Subject: New wall register for our 8 x 4 in ducts

Hello,

We supply ventilation parts to house builders and to people replacing old registers. We need a white wall register: a grille that sends supply air to the left and to the right, with a damper behind it that the occupant sets by hand from the room. We expect to sell 300,000 a year and want a factory cost of no more than 3 euros each, painted and packed.

It fits a duct opening of 203.2 x 101.6 mm. Boots are often set up to 1.5 mm off centre, and it must still go in. Two No. 8 oval-head screws hold it, 229 mm apart and level with the middle of the opening. It should cover the plaster for at least 20 mm all round the opening, but be no larger than 275 x 165 mm. Many boots turn soon after the wall, so nothing may reach more than 45 mm behind the wall surface. Nothing may stand more than 35 mm into the room. Some screws go into plasterboard, so please keep it under 0.5 kg.

Open, it should pass 100 cubic metres an hour at no more than 50 Pa. Shut, it should pass no more than 15% of its open flow at the same pressure. It must stay at any setting against 50 Pa, yet move with a thumb force under 10 N. People will also push hard at the ends of the travel, or when something is stuck in the damper. 50 N must not bend anything.

It lives indoors, but cooled air will sometimes leave condensation on it, and we don't want rust marks on the wall.

Regards,
Purchasing, ventilation products

**Design reasoning**

The opening and the wall fix most of the outside. I make the face 247.9 x 146.1 mm, which covers the plaster by 22 mm on every side. Its rim turns back 4.8 mm and rests on the wall, so there is a shallow space behind the face where feet and welds can lie outside the opening. I count depths from the front of the face; the 45 mm limit behind the wall is then 49.8 mm.

**Louvres out of the face itself**

Air has to leave in two directions, so there are two banks of seven louvres at a pitch of 12.7 mm, leaning opposite ways. Separate slats would be 4.2 million extra pieces a year, each to be held at both ends. At 3 euros I lance the louvres out of the face instead. Each is a flap 9.5 mm wide, bent back 45 degrees, with a narrow lip left beside it. Between a flap and the next lip the throat is 9.5 x sin 45 = 6.7 mm, so the free area is about 14 x 86 x 6.7 = 8,070 mm². At 100 m³/h the air moves at 3.4 m/s, a dynamic pressure of 7 Pa. A lean of 30 degrees would turn the air further sideways but leave a throat of only 4.8 mm.

The face is 0.6 mm DC01 steel and weighs about 185 g. In 1 mm sheet it would gain some 120 g and take the register past 0.5 kg. A progressive die lances and bends the flaps; a forming die then raises the lips, sinks the screw dimples and draws the rim. That asks for soft steel, one thickness and rounded corners.

**Three blades, because of the depth**

The damper sits in a box 186 mm long inside and 91 mm high. The gap between its two seats is 77.5 mm. One blade across it would be 81 mm wide and miss the depth limit by far. Two would be 42 mm each; with only 1 mm of clearance behind the louvres, which end 7.1 mm back, they would reach 45.3 mm behind the wall. Three blades of 29 mm fit. Their axles are 24 mm back and 26 mm apart, and the open blades end 44.5 mm behind the front.

The leakage target decides their section. If the four long joints each gaped 1 mm, they alone would leak through 740 mm², 9% of the free area. So each blade's two wings are stepped, and the long wing of one lies flat behind the short wing of the next with a 3 mm lap and a 0.1 mm gap. The outer wings land on flanges of the rails. The blades are 0.8 mm HC420LA, a cold-rolled steel that yields at about 420 MPa, because a jam could leave 0.5 mm blades twisted. A pressed U rib runs the full length, and its ends are the axles, so there are no pins to buy or fit.

The box is two Z-section rails of 0.6 mm and two end plates of 1.2 mm. The rails' lugs pass through slots in the plates and are folded over, which needs no screws. The upper lugs are 16 mm wide and the lower ones 14 mm, so the box goes together one way only.

**From thumb to blades**

The simplest lever would be fixed to the middle blade's axle. It would have to swing 90 degrees. To keep 14 mm of finger room off the face at both ends it needs a radius of 54 mm, which uses up the whole 35 mm in front of the wall and makes the thumb travel 76 mm. I give the lever its own pivot, 16 mm back, and let a slot in its inner arm push a pin on a link bar. Now 56 degrees of lever turn the blades 90 degrees, the tab travels 36 mm, and it stands at most 29 mm off the wall.

The link bar joins an ear on each blade. The ear's hole is 11 mm along the wing and 7.5 mm off the axle. Shut, the bar therefore still pulls at an arm of 7.5 mm; with the hole in the wing's plane it would have about 2.5 mm and nearly stand at dead centre. The pin passes behind the lever plate's rear edge, so that plate needs no long slot.

The lever's plane is set by the box, and the face's slot must lie outside the last louvre. A 2.7 mm joggle takes the arm out to the slot and still leaves 2.1 mm to the wall of a centred duct.

**Holding a setting**

Blade weight and 50 Pa make about 12 N mm at the blades and at most about 20 N mm at the lever. A plainly riveted pivot would be tight or loose with every few hundredths of sheet thickness. I put a bought disc spring, DIN 2093 C 12.5, under the pivot rivet's head in a gap of 0.55 mm, where it presses with about 135 N. With an assumed friction of 0.2 at mean radii of 3.8 and 3.1 mm, that holds 0.2 x 135 x 6.9 = 186 N mm. At the tab, 30 to 38 mm from the pivot, this is 5 to 6 N.

**A hard thumb**

50 N at 39 mm is 1,950 N mm. At either end the lever meets a tab bent out of the lever plate, which takes about 100 N. The shut stop comes 2 degrees after the blades seat, so play is taken up and the blades are pressed home first. If a blade jams, the pin takes up to 110 N. It acts 5 mm from the middle of the link bar's thickness, and the 1.5 mm bar reaches about 202 MPa at the pin's hole. DC01 yields near 200, so the bar is HC420LA like the blades. It is 8.2 mm wide and clears the shut blades by 0.55 mm, where a 9 mm bar would leave only 0.15 mm. Tipped by the pin, it pushes the blades' ears sideways with 110 x 5 / 26 = 21 N. At an arm of 5 mm that bends their 9 x 0.8 mm section to about 110 MPa. The lever sees about 52 MPa at its pivot hole. The lever plate has two feet welded to the face above and below the slot, so the thumb's force goes straight into the face.

**Making and joining**

At 300,000 a year every sheet piece runs from coil through its own die. The pivot rivet and drive pin are cold headed; the three link rivets are stock 3 x 4 semi-tubular ones.

All riveting is done on the bench: the drive pin and the three blades to the link bar, then the lever and spring to the lever plate. The blades go into the end plate, the rails follow, the lever plate closes the box and the lugs are folded. The damper can be tried at this point. The face is hooked over the thumb tab at a slant, swung flat and spot welded to the rails' and lever plate's feet. Last, the whole register is electrocoated white with the blades half open, so that cut edges and welds are covered too. The running fits allow for the coat.

**Against the brief**

- Face size and cover: met, 247.9 x 146.1 mm and 22 mm, or 20.7 mm with the boot 1.5 mm off.
- Opening with the boot 1.5 mm off: met; the least room is then 0.6 mm, at the lever's arm.
- Screws: met, 5 mm holes 229 mm apart in dimples.
- Depth behind the wall: met, 40.2 mm at the lever's inner arm when level.
- Into the room: met, 29 mm.
- Mass: met, about 0.45 kg.
- Flow: to be tested; the 7 Pa leaves room for losses.
- Leakage: to be tested. The lever slot (300 mm²), the plates' front edges (150), the blades' cut-outs for the bar (135), their ends and the laps add up to about 700 mm², or 9%.
- Holding and thumb force: to be tested, since both rest on the assumed friction. With sheet and rivet at their loose limits I estimate 70 N of spring force, which feels light but still holds.
- 50 N at the stops: to be tested.
- 50 N with something stuck: to be tested. The worst place is far from a blade's ear, where about 1,200 N mm twists the open section, 35 mm wide when flat. In 0.5 mm sheet that would be 3 x 1,200 / (35 x 0.5²) = 410 MPa in shear, and the blade could stay twisted. The 0.8 mm blades reach 3 x 1,200 / (35 x 0.8²) = 161 MPa, and their steel yields at about 240 in shear. A sample jammed far from a blade's ear must take 50 N at the tab with no lasting bend in blade, ears or link bar.
- Rust: to be tested.
- Cost: not costed, so the 3 euros aren't shown; steel, bought parts, dies, labour, coating and packing must be added up before release. One-piece louvres, pressed axles, folded lugs and stock rivets serve it.

I accept some weak spots. Part open, the blades have about 2.5 degrees of free play, because I fit no anti-rattle springs. The louvres hang on necks about 2 mm wide, and their slits end without relief holes. The lever slot is 70 mm long, well over the arm's sweep, and is the largest leak. A hard sideways knock could bend the lever, and this one I leave open: 50 N on the tab, 23 mm in front of the face, makes 50 x 23 / (11 x 1.5² / 6) = 279 MPa in the arm, well over DC01's yield. Before release the lever should change to HC420LA too.

design.py (build123d, millimetres) builds the pieces and their assembly, and ends with product, the parts list, where each made piece names the folder of its shop programs. Its other words: bodies: what moves as one, the first standing still; joins: how the copies of a body hold; joints: a tree, each at 0 in the pose drawn; holds_by: the pair that keeps a setting, or hand, or load; flexible: thin and springy; stops: copies that meet at the end of a range; loops: pins that close a linkage; order: each copy with the way it comes from, and how far; show: about six seconds of the product at work; stands: false if it is held, hung or bolted down; mounted: what a wall, door or bench holds; set: formed after fitting; along: threaded on before the wire is fixed; yearly: how many are made in a year; spec: the ratings, loads, sizes and flows of such a product; turn: leaves its place by turning.

FILE: design.py
"""Two-way steel wall register for an 8 x 4 in duct, with a three-blade damper and a thumb lever."""
from math import atan2, cos, degrees, pi, radians, sin, tan

from build123d import *

# Depths (_Y) count back from the front of the face, heights (_Z) up from its middle.

# Face
FACE_L, FACE_H = 247.9, 146.1
FACE_T, RIM = 0.6, 4.8  # thickness, and depth of the turned-back rim
RIM_R = 1.5
RIM_CORNER = 1.8
SCREW_X, SCREW_D = 114.5, 5  # for two No. 8 oval-head screws, which the installer fits
DIMPLE_D, DIMPLE_FLOOR, DIMPLE_H, DIMPLE_R = 11, 5.5, 2, 3
SLOT_X, SLOT_Z, SLOT_W, SLOT_L = 99.6, -2.5, 4.5, 70

# Louvres: each is a flap that leans back from its root, and a lip that stands proud
LOUVRES, LOUVRE_PITCH, LOUVRE_X, LOUVRE_L = 7, 12.7, 17.1, 86
LEAN, OPENING, TAPER, FLAP_R = 45, 9.5, 0.8, 1.5
FLAP_GAP, ROOT_CUT = 0.1, 1.2  # the lanced cut gapes, and runs past the flap's bend
CREST_H, CREST_R, CREST_RUN = 0.8, 2, 3
LIP_H, LIP_R, LIP_DRAW, LIP_RUN = 1.2, 5, 0.4, 8
LIP = LOUVRE_PITCH - OPENING
ROOTS = [LOUVRE_X + i * LOUVRE_PITCH for i in range(LOUVRES)]

# Blades: across them u runs toward the long wing and v toward the ear, both from the axle
BLADE_PITCH = 26
BLADE_T, BLADE_R, SHORT_U, LONG_U = 0.8, 0.5, 8.5, 20.5
SHORT_V, LAP_GAP = 1.55, 0.1
LONG_V = SHORT_V + BLADE_T + LAP_GAP  # the wings are stepped so that shut blades lap flat
AXLE_W, AXLE_R, AXLE_V, AXLE_X = 3, 0.5, 0.55, 94.8  # a U rib, whose ends are the axles
AXLE_Y, AXLE_Z = 24, 2.5  # the middle blade's axle
RIB_U, RIB_L, RIB_W, RIB_H = 11.5, 174, 4.2, 1.5
CRANK_U, CRANK_V, EAR_W, EAR_RELIEF = 11, 7.5, 9, 0.8  # the ear stands off the wing, so the linkage has no dead centre
TILT = 42
AXLES = [AXLE_Z + i * BLADE_PITCH for i in (1, 0, -1)]

# Damper box; it and the pivot's head stay 1/8 in from each wall of the 8 x 4 in duct opening
BOX_X, BOX_H, END_PLAY = 93, 91, 0.3
RAIL_T, RAIL_R, FOOT = 0.6, 0.6, 14
UPPER_SEAT, LOWER_SEAT = 10, 3.5  # the rear flanges on which the outer blades shut
LUG_Y, LUG_L, LUG_R, LUG_PLAY = 5.5, 5, 0.3, 0.1  # the rails' lugs pass through slots in the plates and are folded over
UPPER_LUG, LOWER_LUG = 16, 14  # their widths differ, so that the box goes together one way only
PLATE_T, PLATE_H, PLATE_FRONT, PLATE_Y = 1.2, 95.2, 1.5, 28  # the front edge lies just behind the outermost louvre
CORNER_R, BEARING_D, BOSS_D, BOSS_H = 1, 3.4, 9, 1.1
STOP_W, STOP_H, PLATE_R = 14, 4.2, 0.8
FOOT_Z, FOOT_RELIEF = 38.5, 1.5  # the lever plate's feet lie on the face above and below the slot, and take the thumb's force
HEEL_Y = FACE_T + PLATE_T + PLATE_R + FOOT_RELIEF / 2
OVERTRAVEL = 2  # degrees of the lever from the blades' seat to the shut stop: it takes up the play and presses the blades home
BLADE_X = BOX_X - END_PLAY
UPPER_RAIL = (AXLE_Y + SHORT_V + BLADE_T / 2 + LAP_GAP + RAIL_T, UPPER_SEAT, UPPER_LUG)
LOWER_RAIL = (AXLE_Y + LONG_V - BLADE_T / 2, LOWER_SEAT, LOWER_LUG)
PLATE = [(y, way * PLATE_H / 2, CORNER_R) for y, way in ((PLATE_FRONT, -1), (PLATE_Y, -1), (PLATE_Y, 1), (PLATE_FRONT, 1))]
LUG_SLOTS = [(LUG_Y + w / 2, way * (BOX_H - RAIL_T) / 2, w + LUG_PLAY) for w, way in ((UPPER_LUG, 1), (LOWER_LUG, -1))]

# Link bar, rivets and spring
BAR_X, BAR_T, BAR_W, PIN_Z = 90.3, 1.5, 8.2, 9  # PIN_Z: the drive pin above the middle rivet
PLAY, RIVET_PLAY = 0.2, 0.1
LINK_D, LINK_HEAD, LINK_HEAD_H, LINK_HEAD_R = 3, 5.5, 0.9, 0.7  # stock semi-tubular rivet 3 x 4
PIN_D, PIN_TAIL, PIN_L, PIN_R = 5, 3, 6, 0.8
PIVOT_D, PIVOT_TAIL, PIVOT_HEAD, HEAD_H, HEAD_R = 6, 4, 9, 1, 0.3
BORE, ROLL_D, ROLL_H, ROLL_R = 0.7, 1.5, 0.2, 0.1  # the hollow tails and their rolled ends, in tail diameters
SPRING_D, SPRING_BORE, SPRING_T, SPRING_FREE = 12.5, 6.2, 0.35, 0.8  # DIN 2093 C 12.5, drawn unloaded
SPRING_GAP = 0.55  # between lever and rivet head: the spring presses with about 135 N, which holds the setting
LINK_GRIP = BLADE_T + PLAY
EAR_X = BAR_X - PLAY / 2  # the ear's outer face
BAR_HOLES = [(z - AXLE_Z, LINK_D + RIVET_PLAY) for z in AXLES] + [(PIN_Z, PIN_TAIL + RIVET_PLAY)]

# Lever: the outer arm dips from the pivot to a knee in the slot and rises to the tab, which so swings evenly about level
LEVER_T, LEVER_R, ARM_LEAN = 1.5, 1.5, 19
PIVOT_Y, PIVOT_Z, ARM_DIP = 16, 8.5, 33
KNEE, KNEE_W, KNEE_R = 18, 11, 5
JOG_AT, JOG = 8, 2.7  # a joggle of 45 degrees leads the arm out to the slot, 2 mm from the duct's wall
HUB_R, FORK_R, FORK_FROM, FORK_TO = 6.5, 6, 16.5, 22.5  # the slotted inner arm
TAB_REACH, TAB_W = 39, 13
TAB = [(2.6, 0, 1.3), (2.6, 2.5, 1), (0.1, 4, 0.8), (8.7, 6.3, 1.4), (8.7, 9.2, 1.4), (0.6, TAB_W, 1.4)]  # corners: out, up, radius
LEVER_X = BOX_X + PLATE_T + BOSS_H
TAB_FROM = TAB_REACH - LEVER_T - LEVER_R  # where the bend begins
KNEE_Y, KNEE_Z = -KNEE * cos(radians(ARM_DIP)), -KNEE * sin(radians(ARM_DIP))
TAB_Z = KNEE_Z + (TAB_FROM + KNEE_Y) * tan(radians(ARM_LEAN)) - TAB_W / 2

# Each rivet's tail, the sheet that it is set in, and its outline from that sheet up
PIVOT_GRIP = LEVER_T + SPRING_GAP
LINK_RIVET = (LINK_D, BAR_T, [(LINK_D / 2, LINK_GRIP), (LINK_HEAD / 2, LINK_GRIP), (LINK_HEAD / 2, LINK_GRIP + LINK_HEAD_H, LINK_HEAD_R)])
DRIVE_PIN = (PIN_TAIL, BAR_T, [(PIN_TAIL / 2, 0), (PIN_D / 2, 0), (PIN_D / 2, PIN_L, PIN_R)])
PIVOT_RIVET = (PIVOT_TAIL, PLATE_T, [(PIVOT_TAIL / 2, 0), (PIVOT_D / 2, 0), (PIVOT_D / 2, PIVOT_GRIP), (PIVOT_HEAD / 2, PIVOT_GRIP),
                                     (PIVOT_HEAD / 2, PIVOT_GRIP + HEAD_H, HEAD_R)])


def crank(tilt):
    """The ear's hole from its axle, back and up."""
    return Vector(CRANK_U, CRANK_V).rotate(Axis.Z, -tilt)


def fork_angle(tilt):
    """The way from the pivot to the drive pin."""
    return degrees(atan2(AXLE_Z + PIN_Z - PIVOT_Z + crank(tilt).Y, AXLE_Y - PIVOT_Y + crank(tilt).X))


FORK = fork_angle(TILT)
OPEN, SHUT = fork_angle(0) - FORK, fork_angle(90) - FORK
STOP_Y = PLATE_Y + PLATE_R + PLATE_T


def stop_edge(swing, side):
    """The height at which the upper (1) or lower (-1) edge of the lever's inner arm meets a stop."""
    angle = radians(FORK + swing)
    return PIVOT_Z + (STOP_Y - PIVOT_Y) * tan(angle) + side * HUB_R / cos(angle)


STOPS = [stop_edge(SHUT - OVERTRAVEL, -1) - STOP_W, stop_edge(OPEN, 1)]  # lower edges of the shut and open stops


def rounded(corners):
    """A face from corners (x, y) or (x, y, radius)."""
    face = Face(Wire.make_polygon([c[:2] for c in corners]))
    for x, y, r in (c for c in corners if len(c) == 3):
        face = face.fillet_2d(r, [face.vertices().sort_by_distance((x, y, 0))[0]])
    return face if face.normal_at().Z > 0 else -face


def bent(corners, radii, t):
    """The section of a bent sheet, from the corners of its middle line and the inside radii."""
    line = Wire.make_polygon(corners, close=False)
    for corner, r in zip(corners[1:], radii):
        line = line.fillet_2d(r + t / 2, [line.vertices().sort_by_distance((*corner, 0))[0]])
    return trace(line.edges(), t, mode=Mode.PRIVATE)


def louvre_cut(inset=0):
    """The cut round a flap, from its root to its root."""
    end = LOUVRE_L / 2 - inset
    half = [(ROOT_CUT, end), (-ROOT_CUT / 2, end), (inset - OPENING, end - TAPER, FLAP_R - inset)]
    return half + [(x, -y, *r) for x, y, *r in half[::-1]]


def louvre_sections(lip_h):
    """Along a louvre: the place, and the corners of its front and of its back."""
    lean = radians(LEAN)
    half = [(0, 0, 0), (CREST_RUN, CREST_H, 0), (LIP_RUN, CREST_H, lip_h)]
    for side, rows in ((-1, half), (1, half[::-1])):
        for run, crest, lip in rows:
            edge, r = (LIP - LIP_DRAW, LIP_R) if lip else (LIP, CREST_R)
            front = [(-OPENING * cos(lean), -OPENING * sin(lean)), (crest / tan(lean), crest, r + FACE_T), (edge, lip)]
            back = [(front[0][0] + FACE_T * sin(lean), front[0][1] - FACE_T * cos(lean)),
                    (front[1][0] + FACE_T * tan(lean / 2), crest - FACE_T, r), (edge, lip - FACE_T)]
            yield side * (LOUVRE_L / 2 - run), front, back


def make_louvre(lip_h):
    """One louvre about its root."""
    outline = rounded(louvre_cut(FLAP_GAP) + [(ROOT_CUT, -LOUVRE_L), (OPENING, -LOUVRE_L), (OPENING, LOUVRE_L), (ROOT_CUT, LOUVRE_L)])
    with BuildPart() as louvre:
        loft([Plane.XZ.offset(y) * rounded(front + back[::-1]) for y, front, back in louvre_sections(lip_h)], ruled=True)
        extrude(outline, OPENING, both=True, mode=Mode.INTERSECT)
    return louvre.part


def louvre_places(roots):
    return [Rot(Z=turn) * Pos(x, 0) for turn in (0, 180) for x in roots]


def make_pan(inset, depth=RIM):
    """The solid behind the front (inset 0) or the back of the face, with the rim's radius and the dimples."""
    slope = atan2(DIMPLE_H, (DIMPLE_D - DIMPLE_FLOOR) / 2)
    grow = inset * tan(slope / 2)
    with BuildPart() as pan:
        with BuildSketch(Plane.XY.offset(-inset)):
            RectangleRounded(FACE_L - 2 * inset, FACE_H - 2 * inset, RIM_CORNER - inset)
        extrude(amount=inset - depth)
        fillet(pan.edges().group_by(Axis.Z)[-1], RIM_R - inset)
        with Locations((SCREW_X, 0, -inset), (-SCREW_X, 0, -inset)):
            Cone(DIMPLE_FLOOR / 2 + grow, DIMPLE_D / 2 + grow, DIMPLE_H, align=(Align.CENTER, Align.CENTER, Align.MAX), mode=Mode.SUBTRACT)
        fillet(pan.edges(Select.LAST).group_by(Axis.Z)[-1], DIMPLE_R - inset)
    return pan.part


def make_face():
    outside, inside = make_pan(0), make_pan(FACE_T)
    louvre, end_louvre = make_louvre(LIP_H), make_louvre(0)
    with BuildPart() as face:
        add(outside)
        add(inside, mode=Mode.SUBTRACT)
        with BuildSketch():
            with GridLocations(2 * SCREW_X, 0, 2, 1):
                Circle(SCREW_D / 2)
            with Locations((SLOT_X, SLOT_Z)):
                Rectangle(SLOT_W, SLOT_L)
            with Locations(louvre_places(ROOTS)):
                add(rounded(louvre_cut() + [(LIP, -LOUVRE_L / 2), (LIP, LOUVRE_L / 2)]))
        extrude(amount=-RIM, mode=Mode.SUBTRACT)
        with Locations(louvre_places(ROOTS[:-1])):
            add(louvre)
        with Locations(louvre_places(ROOTS[-1:])):
            add(end_louvre)  # its lip stays joined to the margin
    return face.part


def make_rail(depth, seat, lug_w, folded=True):
    """A Z section: foot on the face, wall, and a seat for the blade; a lug at each end holds a plate."""
    mid = RAIL_T / 2
    section = bent([(FACE_T + mid, FOOT), (FACE_T + mid, -mid), (depth - mid, -mid), (depth - mid, -seat)], [RAIL_R] * 2, RAIL_T)
    fold_x, fold_l = BOX_X + PLATE_T + mid, LUG_L - PLATE_T - mid + (2 - pi / 2) * (LUG_R + mid)
    if folded:
        lug_section = bent([(BOX_X, -mid), (fold_x, -mid), (fold_x, -mid - fold_l)], [LUG_R], RAIL_T)
    else:
        lug_section = bent([(BOX_X, -mid), (BOX_X + LUG_L, -mid)], [], RAIL_T)
    with BuildPart() as lug:
        extrude(Plane.XZ.offset(-LUG_Y) * lug_section, lug_w, dir=(0, 1, 0))
        tip = lug.faces().sort_by(Axis.Z)[0] if folded else lug.faces().sort_by(Axis.X)[-1]
        fillet(tip.edges().sort_by(SortBy.LENGTH)[:2], CORNER_R)
    with BuildPart() as rail:
        extrude(Plane.YZ * section, BOX_X, both=True)
        add([lug.part, lug.part.mirror(Plane.YZ)])
    return rail.part


def make_upper_rail():
    return make_rail(*UPPER_RAIL)


def make_lower_rail():
    return make_rail(*LOWER_RAIL)


def make_end_plate():
    with BuildPart() as plate:
        with BuildSketch():
            add(rounded(PLATE))
            with Locations([(AXLE_Y, z) for z in AXLES]):
                Circle(BEARING_D / 2, mode=Mode.SUBTRACT)
            for y, z, length in LUG_SLOTS:
                with Locations((y, z)):
                    Rectangle(length, PLATE_T, mode=Mode.SUBTRACT)
        extrude(amount=PLATE_T)
    return plate.part


def make_lever_plate():
    blank, mid = make_end_plate(), PLATE_T / 2
    stop = bent([(PLATE_Y - mid, mid), (STOP_Y - mid, mid), (STOP_Y - mid, STOP_H)], [PLATE_R], PLATE_T)
    foot = bent([(HEEL_Y, mid), (FACE_T + mid, mid), (FACE_T + mid, FOOT)], [PLATE_R], PLATE_T)
    with BuildPart() as plate:
        add(blank)
        with BuildSketch():
            with GridLocations(0, PLATE_H, 1, 2):
                Rectangle(2 * HEEL_Y, PLATE_H - 2 * (FOOT_Z - FOOT_RELIEF))
        extrude(amount=PLATE_T, mode=Mode.SUBTRACT)
        for z in (FOOT_Z, -PLATE_H / 2):
            extrude(Plane.XZ.offset(-z) * foot, PLATE_H / 2 - FOOT_Z, dir=(0, 1, 0))
        for z, mode in ((PLATE_T, Mode.ADD), (0, Mode.SUBTRACT)):  # the boss lifts the lever over the axles' ends
            with Locations((PIVOT_Y, PIVOT_Z, z + BOSS_H / 2)):
                Cone(BOSS_D / 2 + BOSS_H, BOSS_D / 2, BOSS_H, mode=mode)
        with Locations((PIVOT_Y, PIVOT_Z)):
            Hole((PIVOT_TAIL + RIVET_PLAY) / 2)
        for z in STOPS:
            extrude(Plane.XZ.offset(-z) * stop, STOP_W, dir=(0, 1, 0))
    return plate.part


def make_blade():
    leg, bend_x = (AXLE_W - BLADE_T) / 2, EAR_X - BLADE_T - BLADE_R
    section = bent([(-SHORT_U, SHORT_V), (-leg, SHORT_V), (-leg, -leg), (leg, -leg), (leg, LONG_V), (LONG_U, LONG_V)],
                   [BLADE_R, AXLE_R, AXLE_R, BLADE_R], BLADE_T)
    ear = bent([(LONG_V, bend_x - EAR_RELIEF), (LONG_V, EAR_X - BLADE_T / 2), (CRANK_V, EAR_X - BLADE_T / 2)], [BLADE_R], BLADE_T)
    with BuildPart() as blade:
        extrude(section, AXLE_X, both=True)
        with Locations([(0, AXLE_V, x) for x in (AXLE_X, -AXLE_X)]):  # the rib runs on as the axles
            Box(2 * LONG_U, CRANK_V, 2 * (AXLE_X - BLADE_X), align=(Align.CENTER, Align.MIN, Align.CENTER), mode=Mode.SUBTRACT)
        with Locations((CRANK_U - EAR_W / 2 - EAR_RELIEF, 0, bend_x - EAR_RELIEF)):  # room for the link bar
            Box(LONG_U, CRANK_V, EAR_W, align=Align.MIN, mode=Mode.SUBTRACT)
        extrude(Plane.YZ.offset(CRANK_U) * ear, EAR_W / 2, both=True)
        with Locations((CRANK_U, CRANK_V, EAR_X - BLADE_T / 2)):
            Cylinder(EAR_W / 2, BLADE_T, arc_size=180, align=(Align.CENTER, Align.MIN, Align.CENTER))
            Cylinder((LINK_D + PLAY) / 2, BLADE_T, mode=Mode.SUBTRACT)
        for v, mode in ((LONG_V - BLADE_T / 2, Mode.ADD), (LONG_V + BLADE_T / 2, Mode.SUBTRACT)):  # stiffening rib
            with BuildSketch(Plane.XZ.offset(-v)):
                with Locations((RIB_U, 0)):
                    SlotOverall(RIB_L, RIB_W, rotation=90)
            extrude(amount=RIB_H, taper=45, mode=mode)
    return blade.part


def make_link_bar():
    with BuildPart() as bar:
        with BuildSketch():
            SlotCenterToCenter(2 * BLADE_PITCH, BAR_W, rotation=90)
            for z, d in BAR_HOLES:
                with Locations((0, z)):
                    Circle(d / 2, mode=Mode.SUBTRACT)
        extrude(amount=BAR_T)
    return bar.part


def turned(x, y, angle):
    return tuple(Vector(x, y).rotate(Axis.Z, angle))[:2]


def lever_outline():
    """Both arms, from the tab's bend by the knee, the hub and the inner arm's end round to it again."""
    hub, end = HUB_R / cos(radians(ARM_DIP - FORK) / 2), FORK_TO + HUB_R
    return [(-TAB_FROM, TAB_Z), (KNEE_Y, KNEE_Z - KNEE_W / 2, KNEE_R), (*turned(0, -hub, (FORK + ARM_DIP) / 2), HUB_R),
            (*turned(end, -HUB_R, FORK), FORK_R), (*turned(end, HUB_R, FORK), FORK_R),
            (*turned(0, hub, (FORK + ARM_DIP) / 2), HUB_R), (KNEE_Y, KNEE_Z + KNEE_W / 2, KNEE_R), (-TAB_FROM, TAB_Z + TAB_W)]


def make_lever():
    mid, tab_z = LEVER_T / 2, JOG + LEVER_T + LEVER_R
    joggle = bent([(TAB_REACH, mid), (-JOG_AT, mid), (-JOG_AT - JOG, mid + JOG), (-TAB_REACH, mid + JOG)], [LEVER_R] * 2, LEVER_T)
    tab_plane = Plane((-TAB_REACH, TAB_Z, tab_z), x_dir=(0, 0, 1), z_dir=(-1, 0, 0))
    with BuildPart() as lever:
        with BuildSketch():
            add(rounded(lever_outline()))
            with Locations(Rot(Z=FORK)):
                SlotCenterPoint(((FORK_FROM + FORK_TO) / 2, 0), (FORK_TO, 0), PIN_D + PLAY, mode=Mode.SUBTRACT)
            Circle((PIVOT_D + PLAY) / 2, mode=Mode.SUBTRACT)
        extrude(amount=tab_z, both=True)
        extrude(Rot(Z=ARM_DIP) * (Plane.XZ * joggle), TAB_REACH, both=True, mode=Mode.INTERSECT)
        root = lever.faces().sort_by(Axis.X)[0]
        revolve(root, Axis((-TAB_FROM, 0, tab_z), (0, 1, 0)), 90)
        extrude(tab_plane * rounded([(0, 0), *TAB, (0, TAB_W)]), -LEVER_T)
    return lever.part


def make_rivet(tail, sheet, outline):
    """A semi-tubular rivet as set; its sheet lies under z = 0, and the hollow tail is rolled over behind it."""
    bore, roll, end, r = BORE * tail / 2, ROLL_D * tail / 2, -sheet - ROLL_H * tail, ROLL_R * tail
    with BuildPart() as rivet:
        with BuildSketch(Plane.XZ):
            add(rounded([(0, -sheet / 2), (bore, -sheet / 2), (bore, end, r), (roll, end, r), (roll, -sheet), (tail / 2, -sheet),
                         *outline, (0, outline[-1][1])]))
        revolve(axis=Axis.Z)
    return rivet.part


def make_link_rivet():
    return make_rivet(*LINK_RIVET)


def make_drive_pin():
    return make_rivet(*DRIVE_PIN)


def make_pivot_rivet():
    return make_rivet(*PIVOT_RIVET)


def make_disc_spring():
    with BuildPart() as spring:
        with BuildSketch(Plane.XZ):
            Polygon((SPRING_D / 2, 0), (SPRING_D / 2, SPRING_T), (SPRING_BORE / 2, SPRING_FREE), (SPRING_BORE / 2, SPRING_FREE - SPRING_T), align=None)
        revolve(axis=Axis.Z)
    return spring.part


def point(x, y, z):
    return [x, y, z + FACE_H / 2]


def across(x, y, z):
    """A place whose own z runs along the blades."""
    return Pos(*point(x, y, z)) * Plane.YZ.location


BAR_Y, BAR_DZ = AXLE_Y + crank(TILT).X, crank(TILT).Y

if __name__ == "__main__":
    blade, link_rivet = make_blade(), make_link_rivet()
    assembly = Compound(children=[
        Pos(*point(0, 0, 0)) * Rot(X=90) * make_face(),  # Face-1
        Pos(*point(0, 0, BOX_H / 2)) * make_upper_rail(),  # Upper rail-1
        Pos(*point(0, 0, -BOX_H / 2)) * Rot(Y=180) * make_lower_rail(),  # Lower rail-1
        across(-BOX_X - PLATE_T, 0, 0) * make_end_plate(),  # End plate-1
        across(BOX_X, 0, 0) * make_lever_plate(),  # Lever plate-1
        *[across(0, AXLE_Y, z) * Rot(Z=-TILT) * blade for z in AXLES],  # Blade
        across(BAR_X, BAR_Y, AXLE_Z + BAR_DZ) * make_link_bar(),  # Link bar-1
        *[across(BAR_X, BAR_Y, z + BAR_DZ) * Rot(X=180) * link_rivet for z in AXLES],  # Link rivet
        across(BAR_X + BAR_T, BAR_Y, AXLE_Z + PIN_Z + BAR_DZ) * make_drive_pin(),  # Drive pin-1
        across(LEVER_X, PIVOT_Y, PIVOT_Z) * make_lever(),  # Lever-1
        across(LEVER_X + LEVER_T, PIVOT_Y, PIVOT_Z) * make_disc_spring(),  # Disc spring-1
        across(LEVER_X, PIVOT_Y, PIVOT_Z) * make_pivot_rivet(),  # Pivot rivet-1
    ])

ALONG = [1, 0, 0]
BLADES = ["upper blade", "middle blade", "lower blade"]
RAILS = ["Upper rail-1", "Lower rail-1"]
LINK_RIVETS = [f"Link rivet-{i}" for i in (1, 2, 3)]
HOOK, HOOK_X, HOOK_Y = 40, BOX_X + FOOT + 2, -3.5  # the face's slant as it passes the thumb tab, and the centre of its swing
HOOKED_Y = HOOK_Y + turned(SLOT_X - HOOK_X, FACE_T / 2 - HOOK_Y, HOOK)[1]  # the slot's depth at that slant
product = {
    "name": "Two-way wall register, 8 x 4 in",
    "yearly": 300000,

    "pieces": {
        **{name: {"folder": name.lower().replace(" ", "_"), "material": "steel HC420LA" if name in ("Blade", "Link bar") else "steel DC01",
                  "finish": "#f1f3f5 paint", "set": name.endswith("rail")}
           for name in ("Face", "Upper rail", "Lower rail", "End plate", "Lever plate", "Blade", "Link bar", "Lever")},
        # Rivets and spring also take the register's paint
        **{name: {"folder": name.lower().replace(" ", "_"), "material": "cold-heading steel C10C", "finish": "zinc steel", "set": True}
           for name in ("Drive pin", "Pivot rivet")},
        "Link rivet": {"bought": "semi-tubular rivet 3 x 4, oval head, steel, grips 2.5", "material": "zinc steel", "finish": "zinc steel",
                       "grams": 0.26, "set": True},
        "Disc spring": {"bought": "disc spring DIN 2093 C, 12.5 x 6.2 x 0.35, 151 N", "material": "spring steel 51CrV4",
                        "finish": "phosphated, dark grey", "grams": 0.25, "flexible": True},
    },
    "bodies": {
        "frame": ["Face-1"],
        "lever": ["Lever-1", "Disc spring-1"],  # the spring's wide edge grips the lever, and its bore slips under the rivet's head
        **{name: [f"Blade-{i}"] for i, name in enumerate(BLADES, 1)},
        "bar": ["Link bar-1", "Drive pin-1", *LINK_RIVETS],
    },
    "joins": [
        *[[rail, "Face-1", "weld"] for rail in RAILS],  # three spot welds in each foot
        ["Lever plate-1", "Face-1", "weld"],  # a spot weld in each foot
        *[[rail, plate, "stake"] for rail in RAILS for plate in ("End plate-1", "Lever plate-1")],  # the folded lugs
        *[[rivet, "Link bar-1", "stake"] for rivet in (*LINK_RIVETS, "Drive pin-1")],
        ["Pivot rivet-1", "Lever plate-1", "stake"],
    ],
    "joints": [
        {"name": "lever", "type": "hinge", "on": "frame", "moves": "lever", "at": point(LEVER_X, PIVOT_Y, PIVOT_Z), "axis": ALONG,
         "range": [SHUT, OPEN], "holds_by": ["Disc spring-1", "Pivot rivet-1"]},
        *[{"name": name, "type": "hinge", "on": "frame", "moves": name, "at": point(BOX_X, AXLE_Y, z), "axis": ALONG, "range": [TILT - 90, TILT]}
          for name, z in zip(BLADES, AXLES)],
        {"name": "bar", "type": "hinge", "on": "middle blade", "moves": "bar", "at": point(EAR_X, BAR_Y, AXLE_Z + BAR_DZ), "axis": ALONG,
         "range": [-TILT, 90 - TILT]},
    ],
    "loops": [
        *[{"between": [BLADES[i], "bar"], "at": point(EAR_X, BAR_Y, AXLES[i] + BAR_DZ), "axis": ALONG} for i in (0, 2)],
        {"between": ["lever", "bar"], "type": "slot", "at": point(LEVER_X + LEVER_T / 2, BAR_Y, AXLE_Z + PIN_Z + BAR_DZ), "axis": ALONG,
         "along": [0, cos(radians(FORK)), sin(radians(FORK))]},
    ],
    "stops": [
        {"joint": "lever", "at": OPEN, "between": ["Lever-1", "Lever plate-1"]},
        {"joint": "lever", "at": SHUT, "between": ["Blade-3", "Lower rail-1"]},  # the blades' seat; the plate's stop follows after OVERTRAVEL
    ],
    "order": [
        # Every rivet is set on the bench, in a straight press, before the box is closed
        {"group": "damper", "steps": [
            {"put": ["Link bar-1"]},
            {"put": ["Drive pin-1"], "from": ALONG, "travel": 15},
            {"put": ["Blade-1", "Blade-2", "Blade-3"], "from": [-1, 0, 0], "travel": 20},
            {"put": LINK_RIVETS, "from": [-1, 0, 0], "travel": 15},
        ]},
        {"group": "control", "steps": [
            {"put": ["Lever plate-1"]},
            {"put": ["Lever-1"], "from": ALONG, "travel": 20},
            {"put": ["Disc spring-1"], "from": ALONG, "travel": 20},
            {"put": ["Pivot rivet-1"], "from": ALONG, "travel": 25},
        ]},
        {"put": ["End plate-1"]},
        {"put": ["@damper"], "from": ALONG, "travel": 20},
        *[{"put": [rail], "path": [[LUG_L + 1, 0, 0], [0, 0, up]]} for rail, up in zip(RAILS, (30, -30))],
        {"put": ["@control"], "from": ALONG, "travel": 20},  # over lugs, axles and drive pin; then the four lugs are folded
        # The face is hooked over the thumb tab, swung flat, located by its slot and welded; the whole register is then painted
        {"put": ["Face-1"], "turn": {"at": point(HOOK_X, HOOK_Y, 0), "axis": [0, 0, 1], "angle": HOOK},
         "path": [[0, PIVOT_Y - TAB_REACH + LEVER_T / 2 - HOOKED_Y, 0], [15, 0, 0], [0, -40, 0]]},
    ],
    "show": [
        {"move": {"lever": OPEN}, "seconds": 1.2},
        {"move": {"lever": SHUT}, "seconds": 2},
        {"move": {"lever": OPEN}, "seconds": 2},
        {"move": {"lever": 0}, "seconds": 0.8},
    ],
    "stands": False,
    "mounted": ["Face-1"],
    "spec": {
        "size": [FACE_L, None, FACE_H],
        "grams": 450,
        "work": [{"drive": "lever", "by": "finger", "out": "middle blade", "travel": 90, "newtons": 12}],  # N mm: the blades' weight and 50 Pa
        "loads": [{"joint": "lever", "newtons": 50}],  # a thumb's full force against either stop
        "flows": [{"of": "air", "bar": 0.0005, "in": point(0, 45, AXLE_Z + BLADE_PITCH / 2), "out": point(ROOTS[0] - OPENING + 1.5, 0.3, 0),
                   "open": {"lever": OPEN}, "shut": {"lever": SHUT}}],
    },
}
